A firm that equips small window and glass-furniture workshops needs a vacuum glass lifter that hangs from an electric chain hoist. One person should be able to take a pane flat from a table, stand it upright, turn it from landscape to portrait and set it into a frame. Today that takes three people and suction cups.

Tilting, turning and keeping the lifter balanced must all be powered. The operator steers by hand from beyond the edge of the pane, pushing with up to 200 N. Customers' panes differ, so the grip must adjust without tools. Fitters must be able to realign the lifter and replace worn parts on site with hand tools.

Work is indoors at 5 to 40 °C, on glass that may be wet from washing. Each crane offers a 22 mm trolley pin, 400 V three-phase for the hoist, 230 V for everything else, and air at 6 bar. If power or air fails, the pane must stay held and an alarm must sound.

The maker has a general metalworking shop and regular suppliers for castings, forgings, plastics, rubber, printing, surface treatment and electronics.

| Target | Value |
|---|---|
| Yearly volume | 60 |
| Heaviest pane | 250 kg, up to 35 mm thick |
| Pane sizes | 1.1 × 0.8 m to 1.8 × 1.6 m |
| Pane gripped off centre | up to 80 mm |
| Holding force | twice the load in every position |
| Hold after power or air failure | 5 min |
| Tilt; turn | 0–90° each, within 40 s |
| Lift | 2.5 m or more, at 4 m/min or more; creep 1.5 m/min or less |
| Trolley pin to underside of flat pane, hook up | 1.9 m or less |
| Mass with hoist | 120 kg or less |
| 230 V consumption | 350 W |

## Design

**What the brief loads**

A 250 kg pane weighs 2.45 kN. Three cases govern: flat, which bends the frame; upright, which loads the tilt drive and moves the centre of gravity; and upright and off centre, which loads the turn drive. I allow 85 kg for the lifter and 20 kg for the hoist, so 335 kg (3.29 kN) hangs on the chain.

**1. Four pads that slide**

One disc with the area of four 280 mm seals would be 560 mm across, and a 1.8 m pane would overhang it by 620 mm each side. Four pads with 290 mm lips stand at centres of 1,124 × 756 mm and leave 193 mm. They slide in to 644 × 346 mm, or 934 × 636 mm over the lips. Cam plungers drop into holes 60 mm apart, so no tools are needed. Each cross arm has one more hole 25 mm further in, for small panes gripped off centre. The main beam's plungers stand aslant, so that their open handles clear the pads there by 5 mm; pointing straight down, they would strike them.

At -0.6 bar the seals pull 4 × π/4 × 0.28² × 60,000 = 14.8 kN. A grooved EPDM mat in each pad takes this thrust and grips the glass.

**2. An H-frame of square tube**

Cross arms of 35 × 2 mm tube ride on a 45 × 4 mm main beam, both S355. With the pane 80 mm off centre, one arm brings 1.4 kN of the pane's weight to the beam, 507 mm outside its clamps: 710 Nm, or about 90 MPa.

**3. Turning on a short spindle**

A 30 mm spindle of 42CrMo4 runs in two taper roller bearings in a hub on the carrier beam. With the pane upright, its weight acts 129 mm outside the lower bearing: 316 Nm, about 120 MPa.

A 6 kN actuator pushes a 125 mm lever. Its arm is shortest at 90°, 42.4 mm, which gives 254 Nm. The off-centre pane needs 2.45 kN × 0.08 m = 196 Nm. The spindle and its two keys must also bear a blocked turn, 6 kN × 0.125 m = 750 Nm.

**4. Tilting by a crank**

The carrier beam hinges under two posts on 16 mm pins in bronze bushes. Upright, the middle of a 35 mm pane lies 162 mm behind the hinge: 398 Nm, and about 416 Nm with frame and pads. A 4.5 kN actuator works on a 172 mm crank whose arm is 105.6 mm at its shortest, giving 475 Nm. An arm under 93 mm would not raise the pane. The self-locking screw needs no brake.

**5. Moving the hanging point**

As the pane rises, the common centre of gravity moves back by about 185 mm. Two simpler layouts lose:

- From a fixed hook, with that centre about 1 m below it, the lifter would lean some 10°.
- A counterweight with 1 m of travel would need 335 × 0.185 / 1 = 62 kg, far beyond the mass limit.

So the lifter hangs from an upright that swings 27° each way in a boom. This carries the hanging pin from 24 mm in front of the frame's centre to 174 mm behind it. The pin stands 218 mm above the pivot, so the drive needs 3.29 kN × 0.099 m = 326 Nm. A 3 kN actuator on an arm of at least 127 mm gives 380 Nm.

**6. A mast that can be realigned**

Posts, head tube and carrier are 45 × 4 mm tube. U-bolts join the main units, so fitters can shift or replace them; a fully welded mast would allow neither. Pegs keep posts and hinge forks the same distance apart.

With the pane upright, the load acts 109 mm behind the middle of the head tube. The boom then bears on the tube's front edge, 125 mm from the load and 43 mm from the rear legs of its U-bolts, so each of these two legs pulls 3.29 kN × 125 / 43 / 2 = 4.8 kN. An 8 mm saddle takes this from the boom's 5 mm floor to its cheeks.

**7. Hoist and suspension**

A bought 500 kg hoist lifts at 4.8 and 1.2 m/min. Its eye, bored 24 mm, takes the crane's 22 mm trolley pin. Its chain ends in a milled block with a swivel on a thrust bearing. The swivel's fork holds a 10 mm pin, on which a hanger carries the upright. Block, swivel pin, hanger and this 10 mm pin are 42CrMo4.

**8. Vacuum from the shop's air**

The controller runs two drives at most. They can draw 11 A × 24 V = 264 W, which leaves too little for an electric pump. An ejector uses the 6 bar line, and its air valve opens when power fails. A non-return valve, a 1.6 l reservoir and a bistable main valve keep the vacuum. A switch at -0.6 bar bars lifting and starts the alarm, which has its own battery. A pressure switch on the ejector's air inlet also starts it, as soon as the air falls below 4 bar.

**9. Steering and controls**

A fork of 35 × 2 mm tube pivots on the posts by 25° each way. A telescopic tube puts the grips up to 948 mm from the frame's centre. The stop button cuts hoist and drives but leaves the vacuum alone. Release takes both hands.

**Cables and hoses**

- The supply lead and air line hang as spirals under the hoist. Each holds 4.5 m for a 3.4 m span.
- The handle's cable runs inside the fork, with a coil that takes up the telescope's travel.
- The feed hose has a slack turn at the hub; coiled hoses follow the pads.

**Making, at 60 a year**

- Tubes: sawn and drilled in jigs. Plates: laser-cut, folded or welded, then zinc plated or powder coated.
- Pins, spindle and hub: turned. Chain block and pad plates: milled.
- Eyes and bearing seats: finished after welding, which would pull them out of line.
- Cover: vacuum formed ABS. Handle shells and grips: laser-sintered PA12, which needs no mould.
- Seals and mats: compression moulded, 240 of each, or 480 with the extra pads.
- Bought: hoist, actuators, damper, bearings, U-bolts, plungers, clamping levers, valves, switches and power supply.

**Assembly and service**

1. Build the main beam, cross arms and pads; fit hub and carrier on the spindle; add lever, turn actuator and damper.
2. Build posts, head tube, boom, upright and balance actuator; pin this mast to the carrier.
3. Add the guide arm, handle and tilt actuator.
4. Screw the vacuum unit to its clamps on the posts and close its cover.
5. Pin on the chain block, then couple the chain and hoist.

Seals stretch over their plates by hand. The cover comes off after four screws, with all supply lines in place.

**Check against the brief**

- 250 kg, 35 mm thick: met by the drives as drawn, 416 of 475 Nm in tilt. The extra pads and arms add 15.6 kg × 9.81 × 0.12 m = 18 Nm, so the tilt drive must be tested at 434 Nm. With them and the second circuit 352 kg hangs on the chain, and the balance drive needs 352 × 9.81 × 0.099 = 342 of its 380 Nm, to be tested too. The whole structure is to be tested under a proof load.
- Pane sizes: met; the smallest pad spread is 934 × 636 mm.
- 80 mm off centre: met by the turn drive, 196 of 254 Nm at the worst angle. Not shown for the pads: they leave (800 - 636) / 2 = 82 mm on the smallest pane, but their lips spread as the vacuum draws the pane 2 mm closer. Try this, and if a lip reaches the edge, move the last hole 2 mm further in. Without the last hole in each cross arm they would leave only 57 mm. Missed in balance, where a lean of 2 to 3° remains.
- Twice the load: met flat, 14.8 / 2.45 = 6. Upright it needs a friction coefficient of 0.33, and up to 0.4 off centre. Handbooks give 0.2 to 0.3 when wet, so it is missed there: four removable extra pads of the same size must double the area (0.4 / 0.2 = 2). Panes under 4 × 0.29 + 2 × 0.08 = 1.32 m long weigh up to 152 kg and have room for only two of these, midway: 0.4 × 152 / 250 × 4 / 6 = 0.16. To be tested on wet glass.
- Five-minute hold: to be tested.
- Alarm: met for a failure of power or air. Without the pressure switch on the air line, it would sound only once the vacuum had fallen to -0.6 bar.
- Tilt and turn: met, 24 s and 25 s; the balance drive's full stroke takes 33 s.
- Lift: met, 2.9 m at 4.8 and 1.2 m/min.
- Trolley pin to pane: met, 1.78 m with the hook at its upper limit and a 35 mm pane.
- Mass: not shown; by estimate 102 kg as drawn, to be weighed. Four extra pads at 2.7 kg, two more cross arms at 2.4 kg and a second circuit at 1.6 kg will make it 119 kg, too near 120 kg for an estimate. All parts must be weighed before release, and any excess taken out of the 4 mm walls of posts and head tube, with their stresses worked out anew. A ring groove 9 mm deep saves 0.83 kg in each pad plate; with eight plain plates it would be 126 kg.
- 350 W: met, because the controller bars a third drive while two are running. The 24 V loads are then 278 W at most, for which the power supply need only be 278 / 350 = 79 % efficient. With all three drives at full load they would be 14.1 A × 24 V = 338 W, and the power supply's own loss would exceed the 12 W left.
- Steering: the grips pass the edge of a 1.6 m deep pane by 148 mm, or by 68 mm if it is gripped off centre. If the largest pane were turned while flat, its corner would sweep 1,204 mm from the centre, 256 mm beyond the grips. The controller therefore reads position sensors in the tilt and turn actuators and locks the turn drive until the pane is upright. Nor does it let a turned pane be laid down, even at 90°, where 900 + 80 mm would also pass the grips at 948 mm. Whether the clamps hold at 200 N is to be tested.
- Volume: met by the processes chosen.
- 5 to 40 °C: not shown. How warm power supply and control board get under the closed cover at 40 °C must be worked out and measured; if it is more than they are rated for, the cover needs vents.
- Realignment and repair with hand tools: met. U-bolts let the units shift. A glued mat is changed with its pad plate (four screws), a tilt bush with its lug (four bolts), and a drift reaches the bearing cups, which stand 1.4 mm into the hub's bore.

**Weak spots**

- All four pads share one vacuum circuit, so one torn seal affects them all. Two diagonal circuits, each with its own valves, reservoir and switch, must replace it.
- Nothing trims the lifter sideways; a heavy pane 80 mm off centre makes it lean by about 3°. A flat pane 80 mm off centre toward the operator exceeds the balance drive's range and leaves a lean of about 2°.
- The upright frame turns past the tilt bracket with 4.5 mm to spare. Check this under load; if the gap closes, the top edges of the cross arms' cheeks, which pass nearest, must be cut lower.
- With the hook 0.1 m above its upper limit, a corner of the largest pane could strike the hoist's chain container while it turns upright. The limit must therefore never be set higher than now: lift 2.9 m, pin to pane 1.78 m. Even so, a pane 80 mm off centre clears the container by only about 20 mm, to be measured on the first lifter. If swinging uses that up, the limit must come down by up to 0.1 m, which still gives 2.8 m of lift and 1.88 m from pin to pane.

**Next steps**

1. Work out the extra pads and the second vacuum circuit, which the model that follows doesn't have: how the added arms lock on the main beam, how the two midway pads of a short pane clear the manifold, and where the second set of valves, reservoir and hoses goes.
2. Hold release for the wet grip, second circuit and mass.
3. Ask the buyer: is the lean of 2 to 3° acceptable, or are a wider balance swing and a sideways drive worth their mass?

design.py (build123d, millimetres) builds the pieces and their assembly, and ends with product, the parts list, where each made piece names the folder of its shop programs. Its other words: bodies: what moves as one, the first standing still; joins: how the copies of a body hold; joints: a tree, each at 0 in the pose drawn; stops: copies that meet at the end of a range; loops: pins that close a linkage; couples: gears, screws, belts and cables; cables: drawn only; order: each copy with the way it comes from, and how far; show: about six seconds of the product at work; stands: false if it is held, hung or bolted down; mounted: what a wall, door or bench holds; carries: the load of its use; yearly: how many are made in a year; spec: the ratings, loads, sizes and flows of such a product; turn: leaves its place by turning; drives: what moves each axis; tools: tool points with their payload. Part 1 of 4:

FILE: design.py
"""Vacuum glass lifter with powered tilt, turn and balance, hung from an electric chain hoist."""

import math
from functools import cache

from build123d import *


X, Y, Z = Vector(1, 0, 0), Vector(0, 1, 0), Vector(0, 0, 1)
UP, DOWN = (Align.CENTER, Align.CENTER, Align.MIN), (Align.CENTER, Align.CENTER, Align.MAX)
CUT = Mode.SUBTRACT
SIDES = (-1, 1)

# Threads: pitch by major diameter; G1/8 and G1/4 are ISO 228 pipe threads
G18, G14 = 9.73, 13.16
PITCH = {3: 0.5, 4: 0.7, 5: 0.8, 6: 1, 8: 1.25, 10: 1.5, 12: 1.75, G18: 0.907, G14: 1.337}
CLEAR = {3: 3.4, 4: 4.5, 5: 5.5, 6: 6.6, 8: 9, 10: 11}

# Square tube: side, wall, corner radius
BEAM, ARM, SLIM = (45, 4, 6), (35, 2, 3.5), (30, 2, 3.5)
BEAM_SLEEVE, ARM_SLEEVE = (50, 2, 3.5), (40, 2, 3.5)
BEAM_HALF, ARM_HALF = BEAM[0] / 2, ARM[0] / 2
LEG_M8, LEG_M6 = BEAM_HALF + 4.1, ARM_HALF + 3.1  # a U-bolt's legs from the middle of its tube
THICK, MEDIUM, THIN = 8, 6, 4  # plates
CAP_T = 4

# Pins: the actuators' eyes are 22 wide, and those in a clevis take a 12 mm pin
PIN_D, PIN_PLAY, EYE_W, EYE_R = 12, 0.1, 22, 12
EAR_IN = EYE_W / 2 + 0.5
CLEVIS_GRIP = 2 * (EAR_IN + MEDIUM)
E_CLIP = {10: (8, 16, 1), 12: (9, 18.5, 1.1), 16: (12, 23, 1.3)}  # DIN 6799 by shaft: groove, outside, thickness
PIN_FLOAT = 0.4
PEG_D, PEG_L = 10, 14  # pegs set the posts and the hinge forks the same distance apart

# Pane and pads
PANE = (1600, 1250, 15)  # z = 0 is the table on which it lies; the crane carries it clear before it is tilted
GLASS_Z = PANE[2]
PAD_X, PAD_Y = 562, 378
SEAL_R, SEAL_H, PLATE_R, PLATE_T = 145, 20, 126, 15
SEAL_SQUEEZE, SEAL_GRIP, SEAL_FLANGE = 1, 1.2, 5  # the lip on the pane as it is set down; the rim, stretched 1 % over the plate
SUPPORT_R, SUPPORT_T, SUPPORT_RINGS, SUPPORT_GROOVE = 120, 18, (32, 61), (4, 2.5)  # the vacuum draws the pane 2 further, on to it
PAD_TOP = GLASS_Z + SEAL_H + PLATE_T
PAD_SCREW, PAD_PORT = 32, 64
PLATE_GROOVE, PORT_LAND = (54, 118, 9), 13  # a ring groove in the plate's top saves 0.83 kg; the elbow stands on a land in it
HOLDER_W, HOLDER_L = 84, 56

# H-frame
ARM_Z = PAD_TOP + THIN + ARM_SLEEVE[0] / 2
ARM_END, ARM_STOPS = 434, (138, 420)  # stop pins
MAIN_Z = ARM_Z + 7
MAIN_END, MAIN_STOPS = 599, (250, 588.8)  # stop screws
STOP_HEAD_R, STOP_PIN_D, STOP_PIN_L = 3.5, 5, 40
SLEEVE_OUT, SLEEVE_IN, SLEEVE_SCREW = 23, 55, 42
TAPE_W, TAPE_T, TAPE_AT = 12, 0.3, 10  # slide tape takes up the sleeves' play on the beam
CHEEK_END = 88
INDEX_D, INDEX_PITCH = 6, 60  # with the pane upright, each plunger bears its share of the weight in one of these holes
PLUNGER_D, PLUNGER_L, PLUNGER_PIN, PLUNGER_STROKE, PLUNGER_REACH = 10, 36, 5, 8, 32
ARM_INDEX = [*[PAD_Y - k * INDEX_PITCH for k in range(4)], 173]  # the last lets the smallest pane be gripped 80 off centre
MAIN_INDEX = [PAD_X - SLEEVE_SCREW - k * INDEX_PITCH for k in range(5)]
MANIFOLD_SIZE, MANIFOLD_PORT, MANIFOLD_SCREWS = (40, 112, 20), 42, [(-13, -27), (13, 27)]  # under the beam, whose middle has no hole
MANIFOLD_Z = MAIN_Z - BEAM_HALF - MANIFOLD_SIZE[2] / 2

# Turning hub
FLANGE_Z = MAIN_Z + BEAM_HALF
FLANGE_SIZE, FLANGE_BOLTS = (132, 78), (34, 55)
TILT_Y, TILT_Z = 65, 160
HUB_D, HUB_Z, HUB_L = 70, FLANGE_Z + 16, 79
BEARING_BORE, BEARING_D, BEARING_W, SHAFT_SEAL_W, SPINDLE_FOOT_D = 30, 55, 17, 7, 40  # ISO 355 32006 X
HUB_SEAT = BEARING_D - 0.04  # P7 for the cups
LOW_BEARING_Z, TOP_BEARING_Z = HUB_Z + SHAFT_SEAL_W, HUB_Z + HUB_L - BEARING_W
NILOS_T, LOCK_NUT_H = 0.5, 9
LEVER_Z, LEVER_BORE, LEVER_SPIGOT, LEVER_FLOAT = HUB_Z + HUB_L + NILOS_T + LOCK_NUT_H, 28, 46, 0.2
KEY, KEY_SEAT = (8, 7, 45), (4, 3.3)  # two of DIN 6885 A, with the depths in shaft and hub
KEY_Z = LEVER_Z + 28
TURN_Z = 245
LEVER_TOP = TURN_Z + EAR_IN + MEDIUM
LEVER_R, LEVER_ANGLE, TURN_RANGE = 125, -115, (-5, 90)
DAMPER_Z, DAMPER_EYE_W = TURN_Z + 43, 10
STUD_X, STUD_D, STUD_SPIGOT, STUD_PIN, STUD_ROOT = -472, 30, 24, 20, 1.5
CARRIER_LEFT, CARRIER_RIGHT = 494, 280
CARRIER_CABLE = (250, 425)  # where the cable goes in and comes out

# Tilt
POST_X, POST_L = 160, 700
LUG_TOP, LUG_T, LUG_R = 38, 15, 20
TILT_PIN_D, BUSH_D, BUSH_L, BUSH_FLANGE, BUSH_PRESS = 16, 20, 7, 1.2, 0.06
HINGE_EAR_IN, HINGE_BOLT = 9, 29
FOOT_SIZE, FOOT_BOLT = (58, 96), (18, 37)  # a socket passes between each bolt and the post's weld
POST_Z = TILT_Z + LUG_TOP + 2 * THICK
POST_CABLE = (45, 578)  # from the foot: the hole behind and the hole in front
CRANK_X, CRANK_R, CRANK_ANGLE = 240, 172, 46
CRANK_PIN = Vector(CRANK_X, TILT_Y - CRANK_R * math.cos(math.radians(CRANK_ANGLE)), TILT_Z + CRANK_R * math.sin(math.radians(CRANK_ANGLE)))
TILT_ANCHOR = Vector(CRANK_X, 38, 718)
BRACKET_Z, BRACKET_T = 666, 12

# Head, boom and suspension
HEAD_FLANGE_SIZE, HEAD_BOLT = (86, 76), 32
HEAD_Z, HEAD_END = POST_Z + POST_L + THICK + BEAM_HALF, 196
BOOM_Z, BOOM_HALF, BOOM_BOLT = HEAD_Z + BEAM_HALF, 34, 13
BOOM_T, BOOM_BEND, BOOM_BLEND = 5, 7.5, 30  # the folds' inside radius and the blend at the cheeks' root
BOOM_TAIL, BOOM_NOSE, BOOM_LOW, BOOM_HIGH = 106, -319, 37, 76
HANG_Y = 75
PIVOT_Z, SPARE_PIVOT = BOOM_Z + 36, 26
BOOM_GROMMETS, BOOM_HOLE, BOOM_HOLE_Z = (35, -33), 10, 22
NOSE_SLOT_Y, NOSE_SLOT_L, NOSE_Y, NOSE_Z, NOSE_BOLT = -271, 72, -270, BOOM_Z + 50, 13
NOSE_PLAY = 0.3  # on each side, so that the block slides between the coated cheeks until its screws draw them in
NOSE_HALF, NOSE_T, NOSE_TOP = BOOM_HALF - BOOM_T - NOSE_PLAY, 15, NOSE_Z + 22
NOSE_GUSSET, NOSE_TOE = 36, 6  # the ears run down the block's back, between the boom's cheeks
NOSE_SETTINGS = [NOSE_Y + k * 20 for k in (-1, 0, 1)]  # two screws through the floor keep the block from slipping
BALANCE_ANCHOR = Vector(0, -246, 1064)
UPRIGHT, UPRIGHT_FOOT, UPRIGHT_HEAD, UPRIGHT_ARM = (35, 3, 4.5), 13, 15, 175
UPRIGHT_SLOTS, UPRIGHT_SLOT = (58, 98), (28, 13)
UPRIGHT_CORNER = 8  # its foot swings clear of the boom's U-bolts
PIVOT_BUSH_D = 16
HANG_Z = PIVOT_Z + UPRIGHT_ARM
UPRIGHT_CLAMP_Z, UPRIGHT_BOLT, CLAMP_EAR = HANG_Z - 34, 19, 14
BALANCE_PIN = Vector(0, HANG_Y - ARM_HALF - THIN - CLAMP_EAR, UPRIGHT_CLAMP_Z)
SWAY_Z, SWAY_PIN_D, BALANCE_SWING = PIVOT_Z + 218, 10, 27  # the sway pin moves from y = -24, over the empty lifter's centre, to 174, over that with 250 kg upright
HANGER_TAIL, HANGER_NECK = (28.5, 58), 14  # the tail in the upright: diameter, length under its pin
TONGUE_R, TONGUE_T, TONGUE_TOP, TONGUE_FLAT = 10, 10, 9, 17
FORK_D, FORK_W, FORK_SLOT, FORK_LOW, FORK_ROOF, FORK_TOP = 26, 22, TONGUE_T + 0.4, 10, 13, 19  # heights from the sway pin
BLOCK_SIZE, BLOCK_Z, BLOCK_FLOOR, BLOCK_ROOM = (46, 32, 50), 1262, 7, (35, 25)
BRAKE_Z, BRAKE_H, BRAKE_NECK, BRAKE_SPIGOT = SWAY_Z + FORK_TOP + 0.5, 14, 20, 16
COUPLING_Z, COUPLING_STUD = BRAKE_Z + BRAKE_H / 2, 10
THRUST_D, THRUST_H, SWIVEL_D = 26, 9, 12  # ISO 104 51101
CASTLE_H, CASTLE_SLOT, NUT_PIN = (10, 15), 3.5, (3, 18)  # DIN 935 M12: hexagon and whole height
NUT_PIN_Z = BLOCK_FLOOR + THRUST_H + CASTLE_H[0] + 2
CHAIN_PIN_D, CHAIN_PIN_L, CHAIN_PIN_HOLE, CHAIN_PIN_Z = 4.76, 28.6, 4.8, 43  # 3/16 x 1 1/8 inch
LID_SCREW, LID_T, LINK_RECESS = (18, 40), 2, (10, 2)
LINK_D, LINK_PITCH, LINK_W, LINK_BED, LINKS = 4, 12, 13, 0.2, 29  # EN 818-7 4 x 12, whose links are 4.8 wide inside at least
FIRST_LINK_Z = BLOCK_Z + CHAIN_PIN_Z - CHAIN_PIN_D / 2 + LINK_PITCH / 2

# Hoist, from the point where the chain leaves it
HOIST_Z, HOIST_HALF, HOIST_H, HOIST_WALL = 1660, 117, 122, 4
HOIST_X = (-117, -56, 72, 134)  # gear cover, housing, control cover
HOIST_EYE, HOIST_LUG = 44, (44, 20)
HOIST_SEAM, HOIST_SCREW, HOIST_FLANGE = 1.2, (108, 52), 12  # the covers' corner screws, from the middle of the body
WHEEL_R = 19
HOIST_SHAFTS = {"rotor": (-62, 63), "first": (-25.5, 42.5), "second": (14, 36), "wheel": (WHEEL_R, 78)}
HOIST_STAGES = (5, 4, 3.5)
PLUG_X, PLUG_Y, PLUG_Z, PLUG_H = (8, 52), -HOIST_HALF - 26, 66, 60
HOSE_SCREWS = [(-20, -92), (10, -92)]
AIR_AT = (84, -HOIST_HALF - 14)

# Guide arm
GUIDE_Y, GUIDE_Z = 8, 513
QUADRANT_R, QUADRANT_SLOT_R, QUADRANT_TOP, QUADRANT_BOTTOM, QUADRANT_BOLTS = 85, 65, 46, -66, (59, -79)
GUIDE_SWING, CHEEK_IN = 25, ARM_HALF + 0.4
LEG_TAIL, LEG_END, LEG_CABLE = 14, -395, -110
BAR_Y = LEG_END + ARM_HALF + 2
SLEEVE_BOLT = 30
SLIDE_Z = GUIDE_Z + ARM_HALF + THIN + ARM_HALF
GUIDE_SLEEVE_Y, GUIDE_SCREWS = (-330, -432), (-345, -417)
EXTENSION_Y = (-268, -754)
EXTENSION_STOPS = (-281, -636)
EXTENSION_OUT = EXTENSION_STOPS[0] - GUIDE_SLEEVE_Y[0] - STOP_PIN_D / 2
EXTENSION_IN = GUIDE_SLEEVE_Y[1] - EXTENSION_STOPS[1] - STOP_PIN_D / 2
CABLE_HOLE, CABLE_WAY, CABLE_SLOT, CABLE_BUSH_BORE = 16, 20, 12, 8.5
CABLE_CLAMP_Y = -673

# Handle: x toward the operator from its neck, y across, z up from the parting
HANDLE_Y, SHELL_WALL, TUBE_UP = -700, 3, 13
NECK = (50, 47)
SPINE_TOP, SPINE_NOSE, SPINE_BOTTOM = [(32, 41), (120, 44), (246, 37)], (246, 4), [(228, -28), (140, -27), (32, -22)]  # arcs, as seen from the side
WING_X, WING_R, WING_EDGE, WING_TOP, WING_BOTTOM = 172, 164, 18, 41, -21
SCOOP = (254, 122, 122.5)  # x, y, radius
SPINE_HALF, NOSE_SEAM, GRIP_D = 43, (226, 0.8), 29
GRIP_SPIGOT, GRIP_SEAT = 16, 12  # the spigot runs free through its paddle, and is held by the shells from y = 12
GRIP_X, GRIP_BEND = 202, 30
GRIP_PATH = [(98, 116), (150, 142), (GRIP_X, 142), (GRIP_X, SPINE_HALF + 15)]
GRIP_SCREW = (110, 122)
SHELL_SCREWS = [(56, 62), (132, 54), (218, 12), GRIP_SCREW]
NECK_SCREWS, NECK_SEAT = [(x, side * 8.5) for x in (10, 46) for side in SIDES], -6
STOP_BUTTON, STOP_PANEL = (75, 0, 42), 4
ROCKERS, ROCKER_LEAN = [(106, 66, 31), (102, 90, 26)], (12, -7)
PILOT_AT, PILOT_D = (97, 50, 32), 5
PADDLE_SWING, PADDLE_BOX = 15, (38, 14)
HANDLE_STRIP = (130, 0, -15)

# Vacuum unit: x to the right, y up, z forward from the back of the chassis
UNIT_Y, UNIT_Z = 17, 768
COVER_HALF, COVER_TOP, COVER_BOTTOM, COVER_DRAFT = 207, 112, -118, 4
COVER_SIDE, COVER_FLAT, COVER_DEEP, COVER_APEX = 102, 84, 165, 28
COVER_CHIN, COVER_BROW, COVER_R, COVER_WALL = 7, 8, 22, 2.9  # the front leans back by these angles below and above its apex
GAUGE_D, GAUGE_UP, LAMP_AT, LAMP_D = 50, 37, (52, 15), 8
FRAME_SIZE, FRAME_DOWN, FRAME_SCREW, FRAME_T, NAME_T = (156, 98), -72, (60, 43), 3, 1
SOUNDER_AT, SOUNDER_D = (54, 47), 22
GLAND_ROWS, GLAND_D, GLAND_ROOM = {"top": ((52, 82), 48), "bottom": ((104, 130), 36)}, 16, 14  # the glands stand on tabs of the chassis, in notches of the cover
COVER_SCREWS, COVER_SCREW_IN = {"top": 112, "bottom": 72}, 14
CHASSIS_T, CHASSIS_HALF, CHASSIS_LIP = 4, 197, (148, 24)  # warm air leaves by the gap round it
CLAMP_Y, CLAMP_T, CLAMP_H, CLAMP_BOLT, CLAMP_SCREWS = (94, -21), 4, 54, 15, (148, 166)
SMALL_GLAND_D, CHASSIS_GLANDS = 12, [(-POST_X, POST_Z + POST_CABLE[1] - UNIT_Z), (180, 17), (128, 88)]
TANK, TANK_L, TANK_FOOT, TANK_END, TANK_SCREW, TANK_CORNER = (80, 120, 3, 4), 192, 3, 8, 24, 32  # 1.6 l; the four pads hold 1.4 as they are set down
TANK_AT = (-18, -63, TANK_FOOT + TANK[1] / 2)
EJECTOR_AT, EJECTOR_SIZE, EJECTOR_SCREW, EJECTOR_INLET = (-88, -10), (80, 20, 44), 46, 28
VALVE_AT, VALVE_BLOCK, GALLERY_Z = (56, -7), (92, 30, 26), 15
VALVE_PORTS, VALVE_SCREWS, VALVE_FIX = (10, 20), [(0, -10), (30, 10)], [(-25, 10), (40, -10)]
TANK_PORT, SWITCH_PORT, PORT_OVERRUN = -34, -16, 4
FILTER_L, CROSS_L, CROSS_HALF = 37, 28, 12
SUPPLY_AT, SUPPLY_SIZE, SUPPLY_SCREW = (0, 50), (232, 81, 31), (111, 32)
BOARD_AT, BOARD_SIZE, BOARD_HOLE, STANDOFF_H = (-66, 50), (150, 96, 1.6), (70, 44), 40
BOARD_PLUGS = {"supply": (52, -36), "tilt": (27, -32), "turn": (0, -32), "balance": (-27, -32), "ejector": (-52, -38),
               "battery": (-56, 41), "sounder": (-45, 41), "lamps": (-33, 41), "switches": (-18, 41), "valves": (0, 41), "handle": (36, 41), "hoist": (68, 6)}
HEADER_PEG = (3.2, 6.2)  # the two pegs of the supply's Molex Mega-Fit header
STRIP_AT, STRIP_SCREW, EARTH_AT = (150, 52), 26, (128, 17)
BATTERY_AT, BATTERY_SCREW = (-158, 64), 24


# ---------------------------------------------------------------- features

def frame(origin, z=Z, x=None):
    """A place with its z along z and its x along x."""
    return Location(Plane(origin, x_dir=x, z_dir=z))


def rod(d, start, length, way=Z, mode=Mode.ADD):
    with Locations(frame(start, way)):
        Cylinder(d / 2, length, align=UP, mode=mode)


def bore(d, start, length, way=Z):
    rod(d, start, length, way, CUT)


def blind_thread(d, start, depth, way):
    """A tapped hole, with its tap drill two pitches deeper."""
    bore(d, start, depth, way)
    bore(round(d - PITCH[d], 1), start, depth + 2 * PITCH[d], way)


def block(x, y, z, mode=Mode.ADD):
    """A box between two x, two y and two z."""
    with Locations((min(x), min(y), min(z))):
        Box(abs(x[1] - x[0]), abs(y[1] - y[0]), abs(z[1] - z[0]), align=Align.MIN, mode=mode)


def turned(*profile, mode=Mode.ADD):
    """Revolves (radius, z) points about z."""
    with BuildSketch(Plane.XZ) as half:
        Polygon(*profile, align=None)
    revolve(half.sketch, Axis.Z, mode=mode)


def round_edge(part, radius, z):
    """A turned part's edge of that radius at that height."""
    return part.edges().filter_by(GeomType.CIRCLE).filter_by(lambda edge: abs(edge.radius - radius) < 0.001 and abs(edge.arc_center.Z - z) < 0.001)


def hexagon(across, z, height):
    with BuildSketch(Plane.XY.offset(z)) as flats:
        RegularPolygon(across / 2, 6, major_radius=False)
    extrude(flats.sketch, height)


def tube(section, z0, z1):
    side, wall, radius = section
    with BuildSketch(Plane.XY.offset(z0)) as ring:
        RectangleRounded(side, side, radius)
        RectangleRounded(side - 2 * wall, side - 2 * wall, radius - wall, mode=CUT)
    extrude(ring.sketch, z1 - z0)


def corners(x, y):
    return [(i * x, j * y) for i in SIDES for j in SIDES]


def plate(size, thickness, holes, d, radius=6, centre=(0, 0)):
    with BuildSketch() as face:
        with Locations(centre):
            RectangleRounded(*size, radius)
        with Locations(*holes):
            Circle(d / 2, mode=CUT)
    extrude(face.sketch, thickness)


def rounded(points, radius):
    """A polygon with its corners rounded."""
    with BuildSketch() as face:
        Polygon(*points, align=None)
        fillet(face.vertices(), radius)
    return face.sketch


def tangent(point, centre, radius, side):
    """Where a line from the point touches the circle."""
    away = Vector(*point) - Vector(*centre)
    spot = Vector(*centre) + away.normalized().rotate(Axis.Z, side * math.degrees(math.acos(radius / away.length))) * radius
    return spot.X, spot.Y


def ear(foot_a, foot_b, centre, radius, hole, thickness):
    """A lug that stands on the line from foot a to foot b and runs out round its hole, which lies left of that line."""
    with BuildSketch() as face:
        Polygon(foot_a, foot_b, tangent(foot_b, centre, radius, 1), centre, tangent(foot_a, centre, radius, -1), align=None)
        with Locations(centre):
            Circle(radius)
            Circle(hole / 2, mode=CUT)
    extrude(face.sketch, thickness, dir=Z)


def bent(plane, points, thickness, half_width, bend=None):
    """Bent sheet along its outer line, given anticlockwise; the inside radius is bend, or one thickness."""
    bend = bend or thickness
    outer = [Vector(*point) for point in points]
    inward = [(b - a).normalized().rotate(Axis.Z, 90) for a, b in zip(outer, outer[1:])]
    inside = [point + (m + n) * thickness / (1 + m.dot(n)) for point, m, n in zip(outer, inward[:1] + inward, inward + inward[-1:])]
    with BuildSketch(plane) as section:
        with BuildLine():
            for line, radius in ((outer, bend + thickness), (inside, bend)):
                start = line[0]
                for corner, m, n in zip(line[1:], inward, inward[1:]):
                    centre = corner + (m + n) * radius / (1 + m.dot(n))
                    Line(start, centre - m * radius)
                    start = ThreePointArc(centre - m * radius, centre - (m + n).normalized() * radius, centre - n * radius) @ 1
                Line(start, line[-1])
            for end in (0, -1):
                Line(outer[end], inside[end])
        make_face()
    extrude(section.sketch, half_width, both=True)


def groove(shaft, z, way=1):
    """Profile points of an E-clip's groove that begins at z, in rising order."""
    d, _, thickness = E_CLIP[shaft]
    low, high = sorted((z, z + way * (thickness + 0.05)))
    return [((shaft - PIN_PLAY) / 2, low), (d / 2, low), (d / 2, high), ((shaft - PIN_PLAY) / 2, high)]


def headed_pin(d, grip):
    r, tip = (d - PIN_PLAY) / 2, -grip - PIN_FLOAT - 4.5
    with BuildPart() as pin:
        turned((0, tip), (r - 1, tip), (r, tip + 1), *groove(d, -grip - PIN_FLOAT, -1), (r, 0), (d / 2 + 3, 0), (d / 2 + 3, 2.5), (d / 2 + 2.5, 3), (0, 3))
    return pin.part


def ring(inside, outside, height):
    with BuildPart() as part:
        rod(outside, (0, 0, 0), height)
        bore(inside, (0, 0, 0), height)
    return part.part


# ---------------------------------------------------------------- pads and H-frame

def make_pad_plate():
    with BuildPart() as part:
        Cylinder(PLATE_R, PLATE_T, align=UP)
        for x, y in corners(PAD_SCREW, PAD_SCREW):
            blind_thread(6, (x, y, PLATE_T), 9.5, -Z)
        bore(G14, (PAD_PORT, -PAD_PORT, 0), PLATE_T)
        inside, outside, depth = PLATE_GROOVE
        with BuildSketch(Plane.XY.offset(PLATE_T)):
            Circle(outside)
            Circle(inside, mode=CUT)
            with Locations((PAD_PORT, -PAD_PORT)):
                Circle(PORT_LAND, mode=CUT)
        extrude(amount=-depth, mode=CUT)
    return part.part


def make_pad_seal():
    top, low = SEAL_H + PLATE_T, -SEAL_SQUEEZE
    edge, seat, rim = PLATE_R - SEAL_FLANGE, PLATE_R - SEAL_GRIP, PLATE_R + 2.8
    with BuildPart() as part:
        turned((SEAL_R - 2, low), (SEAL_R, low), (SEAL_R, 0), (rim, SEAL_H + 2), (rim, top + 1.5), (rim - 1, top + 2.5), (edge, top + 2.5), (edge, top),
               (seat, top), (seat, SEAL_H), (edge, SEAL_H), (edge, SEAL_H - 2.5), (rim, SEAL_H - 2.5))
    return part.part


def make_pad_support():
    """The rubber mat that bears the vacuum's thrust and grips the pane; its grooves lead air and water to the port."""
    (width, depth), draft = SUPPORT_GROOVE, SUPPORT_T * math.tan(math.radians(2))
    with BuildPart() as part:
        Cone(SUPPORT_R - draft, SUPPORT_R, SUPPORT_T, align=UP)
        with BuildSketch():
            for r in reversed(SUPPORT_RINGS):
                Circle(r + width / 2)
                Circle(r - width / 2, mode=CUT)
            for angle in range(0, 180, 45):
                Rectangle(2 * SUPPORT_R + 2, width, angle)
        extrude(amount=depth, mode=CUT)
        with Locations((PAD_PORT, -PAD_PORT)):
            Cone(G14 / 2 + 2 * draft, G14 / 2 + draft, SUPPORT_T, align=UP, mode=CUT)
    return part.part


def make_holder_plate():
    with BuildPart() as part:
        plate((HOLDER_W, HOLDER_W), THIN, corners(PAD_SCREW, PAD_SCREW), CLEAR[6])
    return part.part


def make_holder_sleeve():
    with BuildPart() as part:
        tube(ARM_SLEEVE, -HOLDER_L / 2, HOLDER_L / 2)
        bore(INDEX_D, (0, 0, 0), ARM_SLEEVE[0], X)
    return part.part


def make_cross_arm():
    with BuildPart() as part:
        tube(ARM, BEAM_SLEEVE[0] / 2, ARM_END)
        for z in ARM_STOPS:
            bore(STOP_PIN_D, (-ARM[0], 0, z), 2 * ARM[0], X)
        for z in ARM_INDEX:
            bore(INDEX_D, (0, 0, z), ARM[0], -X)
    return part.part


def make_right_sleeve():
    with BuildPart() as part:
        tube(BEAM_SLEEVE, -SLEEVE_OUT, SLEEVE_IN)
        bore(INDEX_D, (0, 0, SLEEVE_SCREW), BEAM_SLEEVE[0], X)
        bore(CLEAR[8], (0, 0, 0), BEAM_SLEEVE[0], Y)  # a locked screw from below holds the beam against the slide tape
    return part.part


def make_left_sleeve():
    with BuildPart() as part:
        mirror(make_right_sleeve(), Plane.XZ)
    return part.part


def make_cross_cheek():
    low, high = ARM_Z - MAIN_Z - 13, ARM_Z - MAIN_Z + 13
    half = [(30, -33), (56, low), (CHEEK_END, low), (CHEEK_END, high), (62, high), (28, 40)]
    face = rounded(half + [(-u, v) for u, v in reversed(half)], 10)
    with BuildPart() as part:
        extrude(face, THIN)
        with BuildSketch():
            RectangleRounded(BEAM_SLEEVE[0] + 0.3, BEAM_SLEEVE[0] + 0.3, BEAM_SLEEVE[2])
        extrude(amount=THIN, mode=CUT)
    return part.part


def make_main_beam():
    with BuildPart() as part:
        tube(BEAM, -MAIN_END, MAIN_END)
        for side in SIDES:
            for z in MAIN_STOPS:
                bore(4, (0, 0, side * z), BEAM[0], -Y)
            for z in MAIN_INDEX:
                bore(INDEX_D, (0, 0, side * z), BEAM[0], X)
    return part.part


def make_manifold():
    """One gallery from the feed port, and two cross holes for the four pads. All ports are G1/8."""
    width, length, height = MANIFOLD_SIZE
    with BuildPart() as part:
        Box(width, length, height)
        bore(8.8, (0, length / 2, 0), length / 2 + MANIFOLD_PORT + 6, -Y)
        bore(G18, (0, length / 2, 0), 8, -Y)
        for i, j in corners(1, 1):
            bore(8.8, (i * width / 2, j * MANIFOLD_PORT, 0), width / 2, -i * X)
            bore(G18, (i * width / 2, j * MANIFOLD_PORT, 0), 8, -i * X)
        for x, y in MANIFOLD_SCREWS:
            bore(CLEAR[5], (x, y, -height / 2), height)
    return part.part


# ---------------------------------------------------------------- turning hub and carrier beam

def make_spindle_flange():
    with BuildPart() as part:
        plate(FLANGE_SIZE, THICK, [spot for x in FLANGE_BOLTS for spot in corners(x, LEG_M8)], CLEAR[8])
        bore(BEARING_BORE + 0.2, (0, 0, 0), THICK)
        for x, y in MANIFOLD_SCREWS:
            bore(5, (x, y, 0), THICK)
    return part.part


def make_spindle():
    r, neck = BEARING_BORE / 2, LEVER_BORE / 2 - 0.01
    seat, lever, top = LOW_BEARING_Z - FLANGE_Z, LEVER_Z - FLANGE_Z, LEVER_TOP + LEVER_FLOAT - FLANGE_Z
    with BuildPart() as part:
        turned((0, 1), (r - 1, 1), (r, 2), (r, THICK), (SPINDLE_FOOT_D / 2, THICK), (SPINDLE_FOOT_D / 2, seat - 0.5), (SPINDLE_FOOT_D / 2 - 0.5, seat), (r, seat),
               (r, lever - 1), (neck, lever), (neck, top - 1), (neck - 1, top), (0, top))
        blind_thread(10, (0, 0, top), 18, -Z)
        for side in SIDES:
            with BuildSketch(Plane((side * (LEVER_BORE / 2 - KEY_SEAT[0]), 0, KEY_Z - FLANGE_Z), x_dir=Z, z_dir=side * X)):
                SlotOverall(KEY[2], KEY[0])
            extrude(amount=KEY[1], mode=CUT)
    return part.part


def make_hub():
    r, seat, low, high = HUB_D / 2, HUB_SEAT / 2, SHAFT_SEAL_W + BEARING_W, HUB_L - BEARING_W
    with BuildPart() as part:
        turned((seat + 0.5, 0), (r - 1, 0), (r, 1), (r, HUB_L - 1), (r - 1, HUB_L), (seat + 0.5, HUB_L), (seat, HUB_L - 0.5), (seat, high), (seat - 3.5, high),
               (seat - 3.5, low), (seat, low), (seat, 0.5))
    return part.part


def carrier_tube(end):
    """A tube from the hub's axis outward, coped to the hub."""
    tube(BEAM, math.sqrt((HUB_D / 2) ** 2 - BEAM_HALF ** 2) - 1, end)
    bore(HUB_D, (0, -BEAM[0], 0), 2 * BEAM[0], Y)


def make_long_carrier():
    with BuildPart() as part:
        carrier_tube(CARRIER_LEFT)
        bore(STUD_SPIGOT, (0, -BEAM[0], -STUD_X), 2 * BEAM[0], Y)
        bore(CABLE_HOLE, (0, 0, CARRIER_CABLE[0]), BEAM[0], -X)
        bore(CABLE_HOLE, (0, 0, CARRIER_CABLE[1]), BEAM[0], Y)
        bore(PEG_D + 0.2, (0, 0, POST_X), BEAM[0], -X)
    return part.part


def make_short_carrier():
    with BuildPart() as part:
        carrier_tube(CARRIER_RIGHT)
        bore(PEG_D + 0.2, (0, 0, POST_X), BEAM[0], X)
    return part.part


def make_anchor_stud():
    """The turn actuator's eye sits on the thick pin, the damper's on the thin one."""
    r, spigot, thick, pin = STUD_D / 2, STUD_SPIGOT / 2 - 0.1, (STUD_PIN - PIN_PLAY) / 2, (PIN_D - PIN_PLAY) / 2
    seat = TURN_Z - EYE_W / 2 - TILT_Z - BEAM_HALF
    step = DAMPER_Z - DAMPER_EYE_W / 2 - TILT_Z - BEAM_HALF
    clip = step + DAMPER_EYE_W + PIN_FLOAT
    with BuildPart() as part:
        turned((0, -BEAM[0] - 3), (spigot - 1, -BEAM[0] - 3), (spigot, -BEAM[0] - 2), (spigot, 0), (r, 0), (r, seat - 1), (r - 1, seat), (thick, seat), (thick, step - 1), (thick - 1, step),
               (pin, step), *groove(PIN_D, clip), (pin, clip + 3.5), (pin - 1, clip + 4.5), (0, clip + 4.5))
        fillet(round_edge(part, thick, seat), STUD_ROOT)
    return part.part


def make_stud_spacer():
    height, inside, r = DAMPER_Z - DAMPER_EYE_W / 2 - TURN_Z - EYE_W / 2, STUD_PIN / 2 + 0.25, 12.5
    with BuildPart() as part:
        turned((inside, 0), (r - 0.5, 0), (r, 0.5), (r, height - 0.5), (r - 0.5, height), (inside, height))
    return part.part


def make_crank_plate():
    pin = (CRANK_PIN.Y, CRANK_PIN.Z - TILT_Z)
    root = rounded([(-36, -34), (36, -34), (36, 40), (-36, 40)], 8)
    with BuildPart() as part:
        extrude(root, MEDIUM)
        ear((-36, 20), (36, 32), pin, 18, PIN_D, MEDIUM)
        with BuildSketch():
            RectangleRounded(BEAM[0] + 0.3, BEAM[0] + 0.3, BEAM[2])
        extrude(amount=MEDIUM, mode=CUT)
    return part.part


def make_lever_hub():
    r, spigot, height = LEVER_BORE / 2, LEVER_SPIGOT / 2, LEVER_TOP - LEVER_Z
    low, high = TURN_Z - EAR_IN - LEVER_Z, TURN_Z + EAR_IN - LEVER_Z
    with BuildPart() as part:
        turned((r + 0.5, 0), (spigot - 0.5, 0), (spigot, 0.5), (spigot, low), (28, low), (28, high), (spigot, high), (spigot, height - 0.5), (spigot - 0.5, height),
               (r + 0.5, height), (r, height - 0.5), (r, 0.5))
        block((-r - KEY_SEAT[1], r + KEY_SEAT[1]), (-KEY[0] / 2, KEY[0] / 2), (0, height), CUT)
    return part.part


def make_lever_plate():
    big, small = 32, 17
    lean = math.asin((big - small) / LEVER_R)
    s, c = math.sin(lean), math.cos(lean)
    with BuildPart() as part:
        with BuildSketch():
            Polygon((big * s, -big * c), (LEVER_R + small * s, -small * c), (LEVER_R + small * s, small * c), (big * s, big * c), align=None)
            Circle(big)
            Circle(LEVER_SPIGOT / 2 + 0.1, mode=CUT)
            with Locations((LEVER_R, 0)):
                Circle(small)
                Circle(PIN_D / 2, mode=CUT)
            with Locations((72, 0)):
                SlotOverall(50, 12, mode=CUT)
        extrude(amount=MEDIUM)
    return part.part


def make_lever_pin():
    r, collar = (PIN_D - PIN_PLAY) / 2, DAMPER_Z - DAMPER_EYE_W / 2 - LEVER_TOP
    low, high = -CLEVIS_GRIP - PIN_FLOAT, collar + DAMPER_EYE_W + PIN_FLOAT
    with BuildPart() as part:
        turned((0, low - 4.5), (r - 1, low - 4.5), (r, low - 3.5), *groove(PIN_D, low, -1), (r, 0), (9, 0), (9, collar), (r, collar),
               *groove(PIN_D, high), (r, high + 3.5), (r - 1, high + 4.5), (0, high + 4.5))
    return part.part


def make_end_washer():
    with BuildPart() as part:
        rod(36, (0, 0, 0), THIN)
        bore(CLEAR[10], (0, 0, 0), THIN)
    return part.part


# ---------------------------------------------------------------- tilt hinge and mast

def make_hinge_plate():
    with BuildPart() as part:
        plate((2 * HINGE_BOLT + 22, 74), THICK, corners(HINGE_BOLT, LEG_M8), CLEAR[8])
        bore(PEG_D, (0, 0, 0), THICK)
    return part.part


def make_hinge_ear():
    foot = BEAM_HALF + THICK - TILT_Y
    with BuildPart() as part:
        ear((foot, 26), (foot, -26), (0, 0), 18, TILT_PIN_D, MEDIUM)
    return part.part


def make_hinge_lug():
    with BuildPart() as part:
        ear((24, LUG_TOP), (-24, LUG_TOP), (0, 0), LUG_R, BUSH_D, LUG_T)
    return part.part


def make_tilt_bush():
    r = (BUSH_D + BUSH_PRESS) / 2
    with BuildPart() as part:
        turned((TILT_PIN_D / 2, -BUSH_L), (r - 0.5, -BUSH_L), (r, 1 - BUSH_L), (r, 0), (13, 0), (13, BUSH_FLANGE - 0.6), (12.4, BUSH_FLANGE),
               (TILT_PIN_D / 2 + 0.5, BUSH_FLANGE), (TILT_PIN_D / 2, BUSH_FLANGE - 0.5))
    return part.part


def make_lug_plate():
    with BuildPart() as part:
        plate(FOOT_SIZE, THICK, corners(*FOOT_BOLT), 8)
    return part.part


def make_tilt_pin():
    return headed_pin(TILT_PIN_D, 2 * (HINGE_EAR_IN + MEDIUM))


def make_clevis_pin():
    return headed_pin(PIN_D, CLEVIS_GRIP)


def make_pivot_pin():
    return headed_pin(PIN_D, 2 * BOOM_HALF)


def make_post():
    with BuildPart() as part:
        tube(BEAM, 0, POST_L)
        bore(CABLE_HOLE, (0, 0, POST_CABLE[0]), BEAM[0], Y)
        bore(CABLE_HOLE, (0, 0, POST_CABLE[1]), BEAM[0], -Y)
    return part.part


def make_foot_flange():
    with BuildPart() as part:
        plate(FOOT_SIZE, THICK, corners(*FOOT_BOLT), CLEAR[8])
    return part.part


def make_head_flange():
    with BuildPart() as part:
        plate(HEAD_FLANGE_SIZE, THICK, corners(HEAD_BOLT, LEG_M8), CLEAR[8])
        bore(PEG_D, (0, 0, 0), THICK)
    return part.part


def make_head_tube():
    with BuildPart() as part:
        tube(BEAM, -HEAD_END, HEAD_END)
        for side in SIDES:
            bore(PEG_D + 0.2, (0, 0, side * POST_X), BEAM[0], -Y)
    return part.part


def make_bracket_plate():
    """Carries the tilt actuator; it is welded flat behind the right post, where the turning frame passes."""
    reach, top = CRANK_X - POST_X + 26, TILT_ANCHOR.Z - BRACKET_Z + 32
    face = rounded([(-16, -46), (38, -46), (reach, 10), (reach, top), (reach - 50, top), (reach - 50, 46), (-16, 46)], 6)
    with BuildPart() as part:
        extrude(face, BRACKET_T)
    return part.part


def make_bracket_ear():
    foot = TILT_Y + BEAM_HALF - TILT_ANCHOR.Y
    with BuildPart() as part:
        ear((foot, -22), (foot, 26), (0, 0), 16, PIN_D, MEDIUM)
    return part.part


# ---------------------------------------------------------------- boom and suspension

@cache
def boom_channel():
    root = (4, BOOM_LOW)
    with BuildSketch() as side:
        Polygon((BOOM_NOSE, -20), (BOOM_TAIL, -20), (BOOM_TAIL, 14), (HANG_Y + 10, BOOM_HIGH), (HANG_Y - 40, BOOM_HIGH), root,
                (-214, BOOM_LOW), (-229, BOOM_HIGH + 2), (BOOM_NOSE, BOOM_HIGH + 2), align=None)
        fillet(side.vertices().sort_by_distance(root)[1:], 9)
        fillet(side.vertices().sort_by_distance(root)[0], BOOM_BLEND)
    with BuildPart() as part:
        bent(Plane.XZ, [(-BOOM_HALF, 90), (-BOOM_HALF, 0), (BOOM_HALF, 0), (BOOM_HALF, 90)], BOOM_T, 400, BOOM_BEND)
        extrude(Plane.YZ * side.sketch, 2 * BOOM_HALF, both=True, mode=Mode.INTERSECT)
        with BuildSketch(Plane.YZ):
            with Locations((HANG_Y, PIVOT_Z - BOOM_Z)):
                Circle(PIN_D / 2)
            with Locations((HANG_Y - 3, PIVOT_Z - BOOM_Z + SPARE_PIVOT)):
                Circle(CLEAR[8] / 2)
            with Locations(*[(NOSE_SLOT_Y, NOSE_Z - BOOM_Z + s * NOSE_BOLT) for s in SIDES]):
                SlotOverall(NOSE_SLOT_L, CLEAR[8])
        extrude(amount=2 * BOOM_HALF, both=True, mode=CUT)
        for y in BOOM_GROMMETS:
            bore(BOOM_HOLE, (0, y, BOOM_HOLE_Z), 2 * BOOM_HALF, X)
        for x, y in corners(BOOM_BOLT, LEG_M8):
            bore(CLEAR[8], (x, TILT_Y + y, 0), BOOM_T)
        for y in NOSE_SETTINGS:
            for side in SIDES:
                bore(CLEAR[8], (side * BOOM_BOLT, y, 0), BOOM_T)
    return part.part


def make_left_boom():  # the channel is too deep for the brake: two angles, welded along its floor
    with BuildPart() as part:
        split(boom_channel(), Plane.YZ, Keep.BOTTOM, mode=Mode.ADD)
    return part.part


def make_right_boom():
    with BuildPart() as part:
        split(boom_channel(), Plane.YZ, Keep.TOP, mode=Mode.ADD)
    return part.part


def make_boom_saddle():
    """A doubler, welded in between the folds, that takes the pull of the U-bolts out to the boom's cheeks."""
    with BuildPart() as part:
        plate((2 * (BOOM_HALF - BOOM_T - BOOM_BEND), 76), THICK, corners(BOOM_BOLT, LEG_M8), CLEAR[8], 4)
    return part.part


def make_upright():
    with BuildPart() as part:
        tube(UPRIGHT, -UPRIGHT_FOOT, UPRIGHT_ARM + UPRIGHT_HEAD)
        with BuildSketch(Plane.YZ):
            with Locations(*[(side * ARM_HALF, -UPRIGHT_FOOT) for side in SIDES]):
                RegularPolygon(UPRIGHT_CORNER, 4)
        extrude(amount=ARM[0], both=True, mode=CUT)
        bore(PIVOT_BUSH_D, (-ARM[0], 0, 0), 2 * ARM[0], X)
        bore(PIN_D, (-ARM[0], 0, UPRIGHT_ARM), 2 * ARM[0], X)
        for wall in (Plane.XZ, Plane.YZ):
            with BuildSketch(wall):
                with Locations(*[(0, z) for z in UPRIGHT_SLOTS]):
                    SlotOverall(*UPRIGHT_SLOT, rotation=90)
            extrude(amount=ARM[0], both=True, mode=CUT)
    return part.part


def make_pivot_bush():
    r, collar = (PIVOT_BUSH_D + BUSH_PRESS) / 2, BOOM_HALF - BOOM_T - ARM_HALF - 0.3
    with BuildPart() as part:
        turned((PIN_D / 2, -6), (r - 0.5, -6), (r, -5), (r, 0), (11, 0), (11, collar - 0.5), (10.5, collar), (PIN_D / 2, collar))
    return part.part


def make_clamp_plate():
    with BuildPart() as part:
        plate((2 * LEG_M6 + 16, 2 * UPRIGHT_BOLT + 16), THIN, corners(LEG_M6, UPRIGHT_BOLT), CLEAR[6])
    return part.part


def make_clamp_ear():
    with BuildPart() as part:
        ear((CLAMP_EAR, -9), (CLAMP_EAR, 9), (0, 0), 12, PIN_D, MEDIUM)
    return part.part


def make_nose_block():
    floor, top, corner = BOOM_Z + BOOM_T - NOSE_Z, NOSE_TOP - NOSE_Z, BOOM_BEND + 0.5
    half = [(NOSE_HALF - corner, floor), (NOSE_HALF, floor + corner), (NOSE_HALF, top)]
    with BuildPart() as part:
        with BuildSketch():
            Polygon(*half, *[(-x, y) for x, y in reversed(half)], align=None)
        extrude(amount=NOSE_T)
        for side in SIDES:
            blind_thread(8, (side * BOOM_BOLT, floor, NOSE_T / 2), 14, Y)
            for y in SIDES:
                blind_thread(8, (side * NOSE_HALF, y * NOSE_BOLT, NOSE_T / 2), 14, -side * X)
    return part.part


def make_nose_ear():
    """It is welded to the block's top and down its back."""
    back, top = NOSE_Y + NOSE_T / 2 - BALANCE_ANCHOR.Y, NOSE_TOP - BALANCE_ANCHOR.Z
    with BuildPart() as part:
        ear((back - NOSE_T, top), (back + NOSE_TOE, top - NOSE_GUSSET), (0, 0), 13, PIN_D, MEDIUM)
        block((back, back + NOSE_TOE), (top - NOSE_GUSSET, top), (0, MEDIUM))
        block((back - NOSE_T, back), (top - NOSE_GUSSET, top), (0, MEDIUM), CUT)
    return part.part


def make_hanger():
    """Its tail is pinned in the upright; its tongue hangs on the sway pin, and the tongue's corners end the swing."""
    r, neck, low, eye_z = HANGER_TAIL[0] / 2, HANGER_NECK / 2, -HANGER_TAIL[1], SWAY_Z - HANG_Z
    head, top = eye_z - TONGUE_TOP, eye_z + TONGUE_TOP
    with BuildPart() as part:
        turned((0, low), (r - 1, low), (r, low + 1), (r, UPRIGHT_HEAD - 3), (neck, UPRIGHT_HEAD + 4), (neck, head - 5), (TONGUE_R, head + 2), (TONGUE_R, top), (0, top))
        for side in SIDES:
            block((side * TONGUE_T / 2, side * r), (-r, r), (eye_z - TONGUE_FLAT, top), CUT)
        bore(PIN_D, (-20, 0, 0), 40, X)
        bore(SWAY_PIN_D, (-20, 0, eye_z), 40, X)
    return part.part


def make_sway_pin():
    return headed_pin(SWAY_PIN_D, FORK_W)


def make_swivel_pin():
    """Fork and shank in one; the castle nut is pinned through its end."""
    r, shank, eye_z, top = FORK_D / 2, SWIVEL_D / 2, SWAY_Z - BLOCK_Z, BLOCK_FLOOR + BLOCK_ROOM[1] - 0.5
    low, shoulder = eye_z - FORK_LOW, eye_z + FORK_TOP
    with BuildPart() as part:
        turned((0, low), (r - 3, low), (r, low + 3), (r, shoulder - 0.5), (r - 0.5, shoulder), (shank, shoulder), (shank, top - 0.5), (shank - 0.5, top), (0, top))
        fillet(round_edge(part, shank, shoulder), 1)
        block((-FORK_SLOT / 2, FORK_SLOT / 2), (-r, r), (low, eye_z + FORK_ROOF), CUT)
        for side in SIDES:
            block((side * FORK_W / 2, side * r), (-r, r), (low, eye_z + FORK_ROOF), CUT)
        bore(SWAY_PIN_D, (-20, 0, eye_z), 40, X)
        bore(NUT_PIN[0], (0, -20, NUT_PIN_Z), 40, Y)
    return part.part


def make_brake_sleeve():
    """Pressed into the chain block, it guides the swivel pin; the lever in its side brakes the swivel and carries nothing."""
    r, neck, spigot, inside = FORK_D / 2, BRAKE_NECK / 2, (BRAKE_SPIGOT + BUSH_PRESS) / 2, SWIVEL_D / 2 + 0.1
    low, top = BRAKE_Z - BLOCK_Z, BLOCK_FLOOR - 0.5
    with BuildPart() as part:
        turned((inside + 0.8, low), (r - 0.5, low), (r, low + 0.5), (r, low + BRAKE_H - 0.5), (r - 0.5, low + BRAKE_H), (neck, low + BRAKE_H), (neck, 0),
               (spigot, 0), (spigot, top - 1), (spigot - 0.5, top), (inside, top), (inside, low + 0.8))
        bore(6, (0, 0, COUPLING_Z - BLOCK_Z), r, -Y)
    return part.part


def make_chain_block():
    width, depth, height = BLOCK_SIZE
    with BuildPart() as part:
        block((-width / 2, width / 2), (-depth / 2, depth / 2), (0, height))
        chamfer(part.edges().filter_by(Axis.Y).group_by(Axis.Z)[0], 6)
        with BuildSketch(Plane.XZ.offset(depth / 2)):  # room for the thrust bearing and its nut
            with Locations((0, BLOCK_FLOOR + BLOCK_ROOM[1] / 2)):
                RectangleRounded(*BLOCK_ROOM, 4.3)
        extrude(amount=-depth / 2 - THRUST_D / 2 - 0.5, mode=CUT)
        bore(BRAKE_SPIGOT, (0, 0, 0), BLOCK_FLOOR + 1)
        with BuildSketch(Plane.XY.offset(height)):  # takes the last link
            SlotOverall(LINK_W + 6, LINK_D + 1)
        extrude(amount=CHAIN_PIN_Z - CHAIN_PIN_D / 2 - LINK_D - 0.1 - height, mode=CUT)
        bore(LINK_RECESS[0], (0, 0, height), LINK_RECESS[1], -Z)
        bore(CHAIN_PIN_HOLE, (0, -depth / 2, CHAIN_PIN_Z), CHAIN_PIN_L + 0.4, Y)
        bore(3, (0, -depth / 2, CHAIN_PIN_Z), depth, Y)  # a punch drives the pin out through it
        for side in SIDES:
            blind_thread(4, (side * LID_SCREW[0], -depth / 2, LID_SCREW[1]), 8, Y)
    return part.part


def make_block_lid():
    width, _, height = BLOCK_SIZE
    face = rounded([(-width / 2 + 6, 0), (width / 2 - 6, 0), (width / 2, 6), (width / 2, height), (-width / 2, height), (-width / 2, 6)], 1)
    with BuildPart() as part:
        extrude(face, LID_T)
        for side in SIDES:
            bore(CLEAR[4], (side * LID_SCREW[0], LID_SCREW[1], 0), LID_T)
    return part.part


def make_hose_bracket():
    x, y = AIR_AT
    face = rounded([(-30, -102), (x - 40, -102), (x - 14, y - 13), (x + 14, y - 13), (x + 14, y + 14), (x - 26, -82), (-30, -82)], 5)
    with BuildPart() as part:
        extrude(face, CLAMP_T)
        bore(14.5, (x, y, 0), CLAMP_T)
        for spot in HOSE_SCREWS:
            bore(CLEAR[6], (*spot, 0), CLAMP_T)
    return part.part


# ---------------------------------------------------------------- guide arm

def make_quadrant_plate():
    top, bottom = QUADRANT_BOLTS
    with BuildPart() as part:
        plate((72, top - bottom + 22), MEDIUM, [(s * LEG_M8, z) for s in SIDES for z in QUADRANT_BOLTS], CLEAR[8], centre=(0, (top + bottom) / 2))
    return part.part


def make_quadrant_cheek():
    back = TILT_Y - BEAM_HALF - MEDIUM - GUIDE_Y
    with BuildPart() as part:
        with BuildSketch() as face:
            Circle(QUADRANT_R)
            with Locations((back, QUADRANT_BOTTOM)):
                Rectangle(2 * QUADRANT_R, QUADRANT_TOP - QUADRANT_BOTTOM, align=(Align.MAX, Align.MIN), mode=Mode.INTERSECT)
            fillet(face.vertices().sort_by(Axis.X)[:2], 10)
            Circle(4.2, mode=CUT)  # M8, ISO 273 fine
            SlotArc(Edge.make_circle(QUADRANT_SLOT_R, start_angle=180 - GUIDE_SWING, end_angle=180 + GUIDE_SWING), CLEAR[8], mode=CUT)
            with PolarLocations(QUADRANT_SLOT_R, 2, 180 - GUIDE_SWING, 2 * GUIDE_SWING, endpoint=True):  # square ends for the carriage bolt's neck
                Rectangle(CLEAR[8] + 0.2, 8.4, mode=CUT)
        extrude(amount=MEDIUM)
    return part.part


def fork_leg():
    tube(ARM, -LEG_TAIL, GUIDE_Y - LEG_END)
    for z in (0, QUADRANT_SLOT_R):
        bore(8.2, (-ARM[0], 0, z), 2 * ARM[0], X)


def make_left_leg():
    with BuildPart() as part:
        fork_leg()
    return part.part


def make_right_leg():
    with BuildPart() as part:
        fork_leg()
        bore(CABLE_HOLE, (0, 0, GUIDE_Y - LEG_CABLE), ARM[0], -Y)
        bore(CABLE_WAY, (0, 0, GUIDE_Y - BAR_Y), ARM[0], -X)
    return part.part


def make_fork_bar():
    with BuildPart() as part:
        tube(ARM, ARM_HALF - POST_X, POST_X - ARM_HALF)
        bore(CABLE_HOLE, (0, 0, 0), ARM[0], Y)
    return part.part


def make_sleeve_plate():
    with BuildPart() as part:
        plate((2 * SLEEVE_BOLT + 18, 2 * LEG_M6 + 18), THIN, corners(SLEEVE_BOLT, LEG_M6), CLEAR[6])
        bore(CABLE_WAY, (0, 0, 0), THIN)
    return part.part


def make_guide_sleeve():
    with BuildPart() as part:
        tube(ARM, -GUIDE_SLEEVE_Y[0] + BAR_Y, -GUIDE_SLEEVE_Y[1] + BAR_Y)
        bore(CABLE_SLOT, (0, 0, 0), ARM[0], -Y)
        bore(CLEAR[8], (0, 0, BAR_Y - GUIDE_SCREWS[0]), ARM[0], X)
        bore(CLEAR[8], (0, 0, BAR_Y - GUIDE_SCREWS[1]), ARM[0], Y)
    return part.part

def make_extension_tube():
    with BuildPart() as part:
        tube(SLIM, -EXTENSION_Y[0], -EXTENSION_Y[1])
        with BuildSketch(Plane.XZ):  # the cable comes in through this slot at every setting
            with Locations((0, -BAR_Y + (EXTENSION_IN - EXTENSION_OUT) / 2)):
                SlotOverall(EXTENSION_IN + EXTENSION_OUT + 30, CABLE_SLOT, rotation=90)
        extrude(amount=SLIM[0], mode=CUT)
        bore(STOP_PIN_D, (-SLIM[0], 0, -EXTENSION_STOPS[0]), 2 * SLIM[0], X)
        bore(CLEAR[4], (0, 0, -CABLE_CLAMP_Y), SLIM[0], -X)
        for along, across in NECK_SCREWS:
            bore(CLEAR[4], (across, -SLIM[0], along - HANDLE_Y), 2 * SLIM[0], Y)
    return part.part


def make_cable_bush():
    """Lines the cable's way through fork bar, sleeve plate, sleeve and slot."""
    inside, below, collar, above = CABLE_BUSH_BORE / 2, CABLE_HOLE / 2 - 0.2, CABLE_WAY / 2 - 0.25, CABLE_SLOT / 2 - 0.2
    with BuildPart() as part:
        turned((inside + 1.5, -4), (below - 0.5, -4), (below, -3.5), (below, 0), (collar, 0), (collar, THIN - 0.2), (above, THIN - 0.2), (above, 10),
               (inside + 0.8, 10), (inside, 9.2), (inside, -2.5))
    return part.part


# ---------------------------------------------------------------- handle

def handle_wings(wall):
    """A crowned lens, scooped out behind for the hands."""
    rim = WING_R - WING_EDGE
    with BuildPart() as part:
        with BuildSketch(Plane.XZ):
            with BuildLine():
                top = TangentArc((0, WING_TOP - wall), (rim, WING_EDGE - wall), tangent=(1, 0))
                bottom = TangentArc((0, WING_BOTTOM + wall), (rim, wall - WING_EDGE), tangent=(1, 0))
                ThreePointArc(top @ 1, (WING_R - 2 - wall, 0), bottom @ 1)
                Line(top @ 0, bottom @ 0)
            make_face()
        revolve(axis=Axis.Z, revolution_arc=180)
        with BuildSketch():
            with Locations(*[(side * SCOOP[1], WING_X - SCOOP[0]) for side in SIDES]):
                Circle(SCOOP[2] + wall)
            Rectangle(2 * WING_R, 2 * (12 + wall))
        extrude(amount=60, both=True, mode=CUT)
    return Pos(WING_X, 0, 0) * Rot(0, 0, 90) * part.part


def handle_spine(wall):
    with BuildPart() as part:
        with BuildSketch(Plane.XZ):
            with BuildLine():
                top, nose, bottom = ThreePointArc(*SPINE_TOP), ThreePointArc(SPINE_TOP[-1], SPINE_NOSE, SPINE_BOTTOM[0]), ThreePointArc(*SPINE_BOTTOM)
                Line(bottom @ 1, top @ 0)
            outline = make_face()
            fillet(outline.vertices(), 14)
            if wall:
                offset(amount=-wall)
        extrude(amount=SPINE_HALF - wall, both=True)
        fillet(part.faces().filter_by(Plane.XZ).edges(), 9 - wall)
        with BuildSketch(Plane.YZ.offset(wall)):
            with Locations((0, TUBE_UP)):
                RectangleRounded(NECK[0] - 2 * wall, NECK[1] - 2 * wall, 9 - wall)
        extrude(amount=60)
    return part.part


def rocker_seats():
    return [Pos(x, side * y, z) * Rot(-side * ROCKER_LEAN[0], ROCKER_LEAN[1], 0) for side in SIDES for x, y, z in ROCKERS]


def shell_screws():
    return [(x, side * y) for x, y in SHELL_SCREWS for side in SIDES]


def screw_seat(x, y):
    return -18 if (x, abs(y)) == GRIP_SCREW else -8


@cache
def handle_shell():
    """Both shells as one, with the seats of tube, grips and switches."""
    skin, room = ([handle_spine(wall), handle_wings(wall)] for wall in (0, SHELL_WALL))
    (x0, y0), (x1, y1) = GRIP_PATH[:2]
    side_w, box_t = PADDLE_BOX
    with BuildPart() as hollow:
        add(room)
        block((0, HANDLE_Y - EXTENSION_Y[1] + 3), (-19, 19), (-50, 60), CUT)
        with Locations(*shell_screws()):
            Cylinder(5.5, 120, mode=CUT)
        for side in SIDES:
            with Locations(frame((x0 - 2, side * (y0 - 2), 0), Vector(x1 - x0, side * (y1 - y0), 0), Z)):
                Box(100, GRIP_D + 6, 80, align=UP, mode=CUT)
            block((GRIP_X - side_w / 2 - 3, GRIP_X + side_w / 2 + 3), (side * 22, side * 50), (-50, 50), CUT)
            block((GRIP_X - 11, GRIP_X + 11), (side * GRIP_SEAT, side * 22), (-50, 50), CUT)
        block((HANDLE_STRIP[0] - 24, HANDLE_STRIP[0] + 24), (-5, 5), (-50, HANDLE_STRIP[2]), CUT)
        bore(34, (*STOP_BUTTON[:2], STOP_BUTTON[2] - STOP_PANEL), 10)
        with Locations(*rocker_seats()):
            Box(36, 21, 9, mode=CUT)
        bore(PILOT_D + 6, Vector(PILOT_AT) - Z * 3, 10)
    with BuildPart() as seam:  # round the nose cap
        add(skin[0])
        add(handle_spine(NOSE_SEAM[1]), mode=CUT)
        block((NOSE_SEAM[0], sum(NOSE_SEAM)), (-50, 50), (-50, 60), Mode.INTERSECT)
    with BuildPart() as part:
        add(skin)
        add(seam.part, mode=CUT)
        add(hollow.part, mode=CUT)
        block((-1, HANDLE_Y - EXTENSION_Y[1]), (-SLIM[0] / 2 - 0.2, SLIM[0] / 2 + 0.2), (TUBE_UP - SLIM[0] / 2, TUBE_UP + SLIM[0] / 2), CUT)
        bore(20, (0, 0, TUBE_UP), HANDLE_Y - EXTENSION_Y[1] + 6, X)
        for side in SIDES:
            bore(GRIP_D + 0.3, (x0, side * y0, 0), 80, Vector(x1 - x0, side * (y1 - y0), 0))
            block((GRIP_X - side_w / 2 - 0.2, GRIP_X + side_w / 2 + 0.2), (side * 24.8, side * (25.2 + box_t)), (-side_w / 2 - 0.2, side_w / 2 + 0.2), CUT)
            block((GRIP_X - side_w / 2, GRIP_X - 11), (side * 21, side * 25), (-8, 8), CUT)  # the switch's wires
            bore(24, (GRIP_X, side * 25, 0), 35, side * Y)
        bore(GRIP_SPIGOT + 0.2, (GRIP_X, -25, 0), 50, Y)
    return part.part
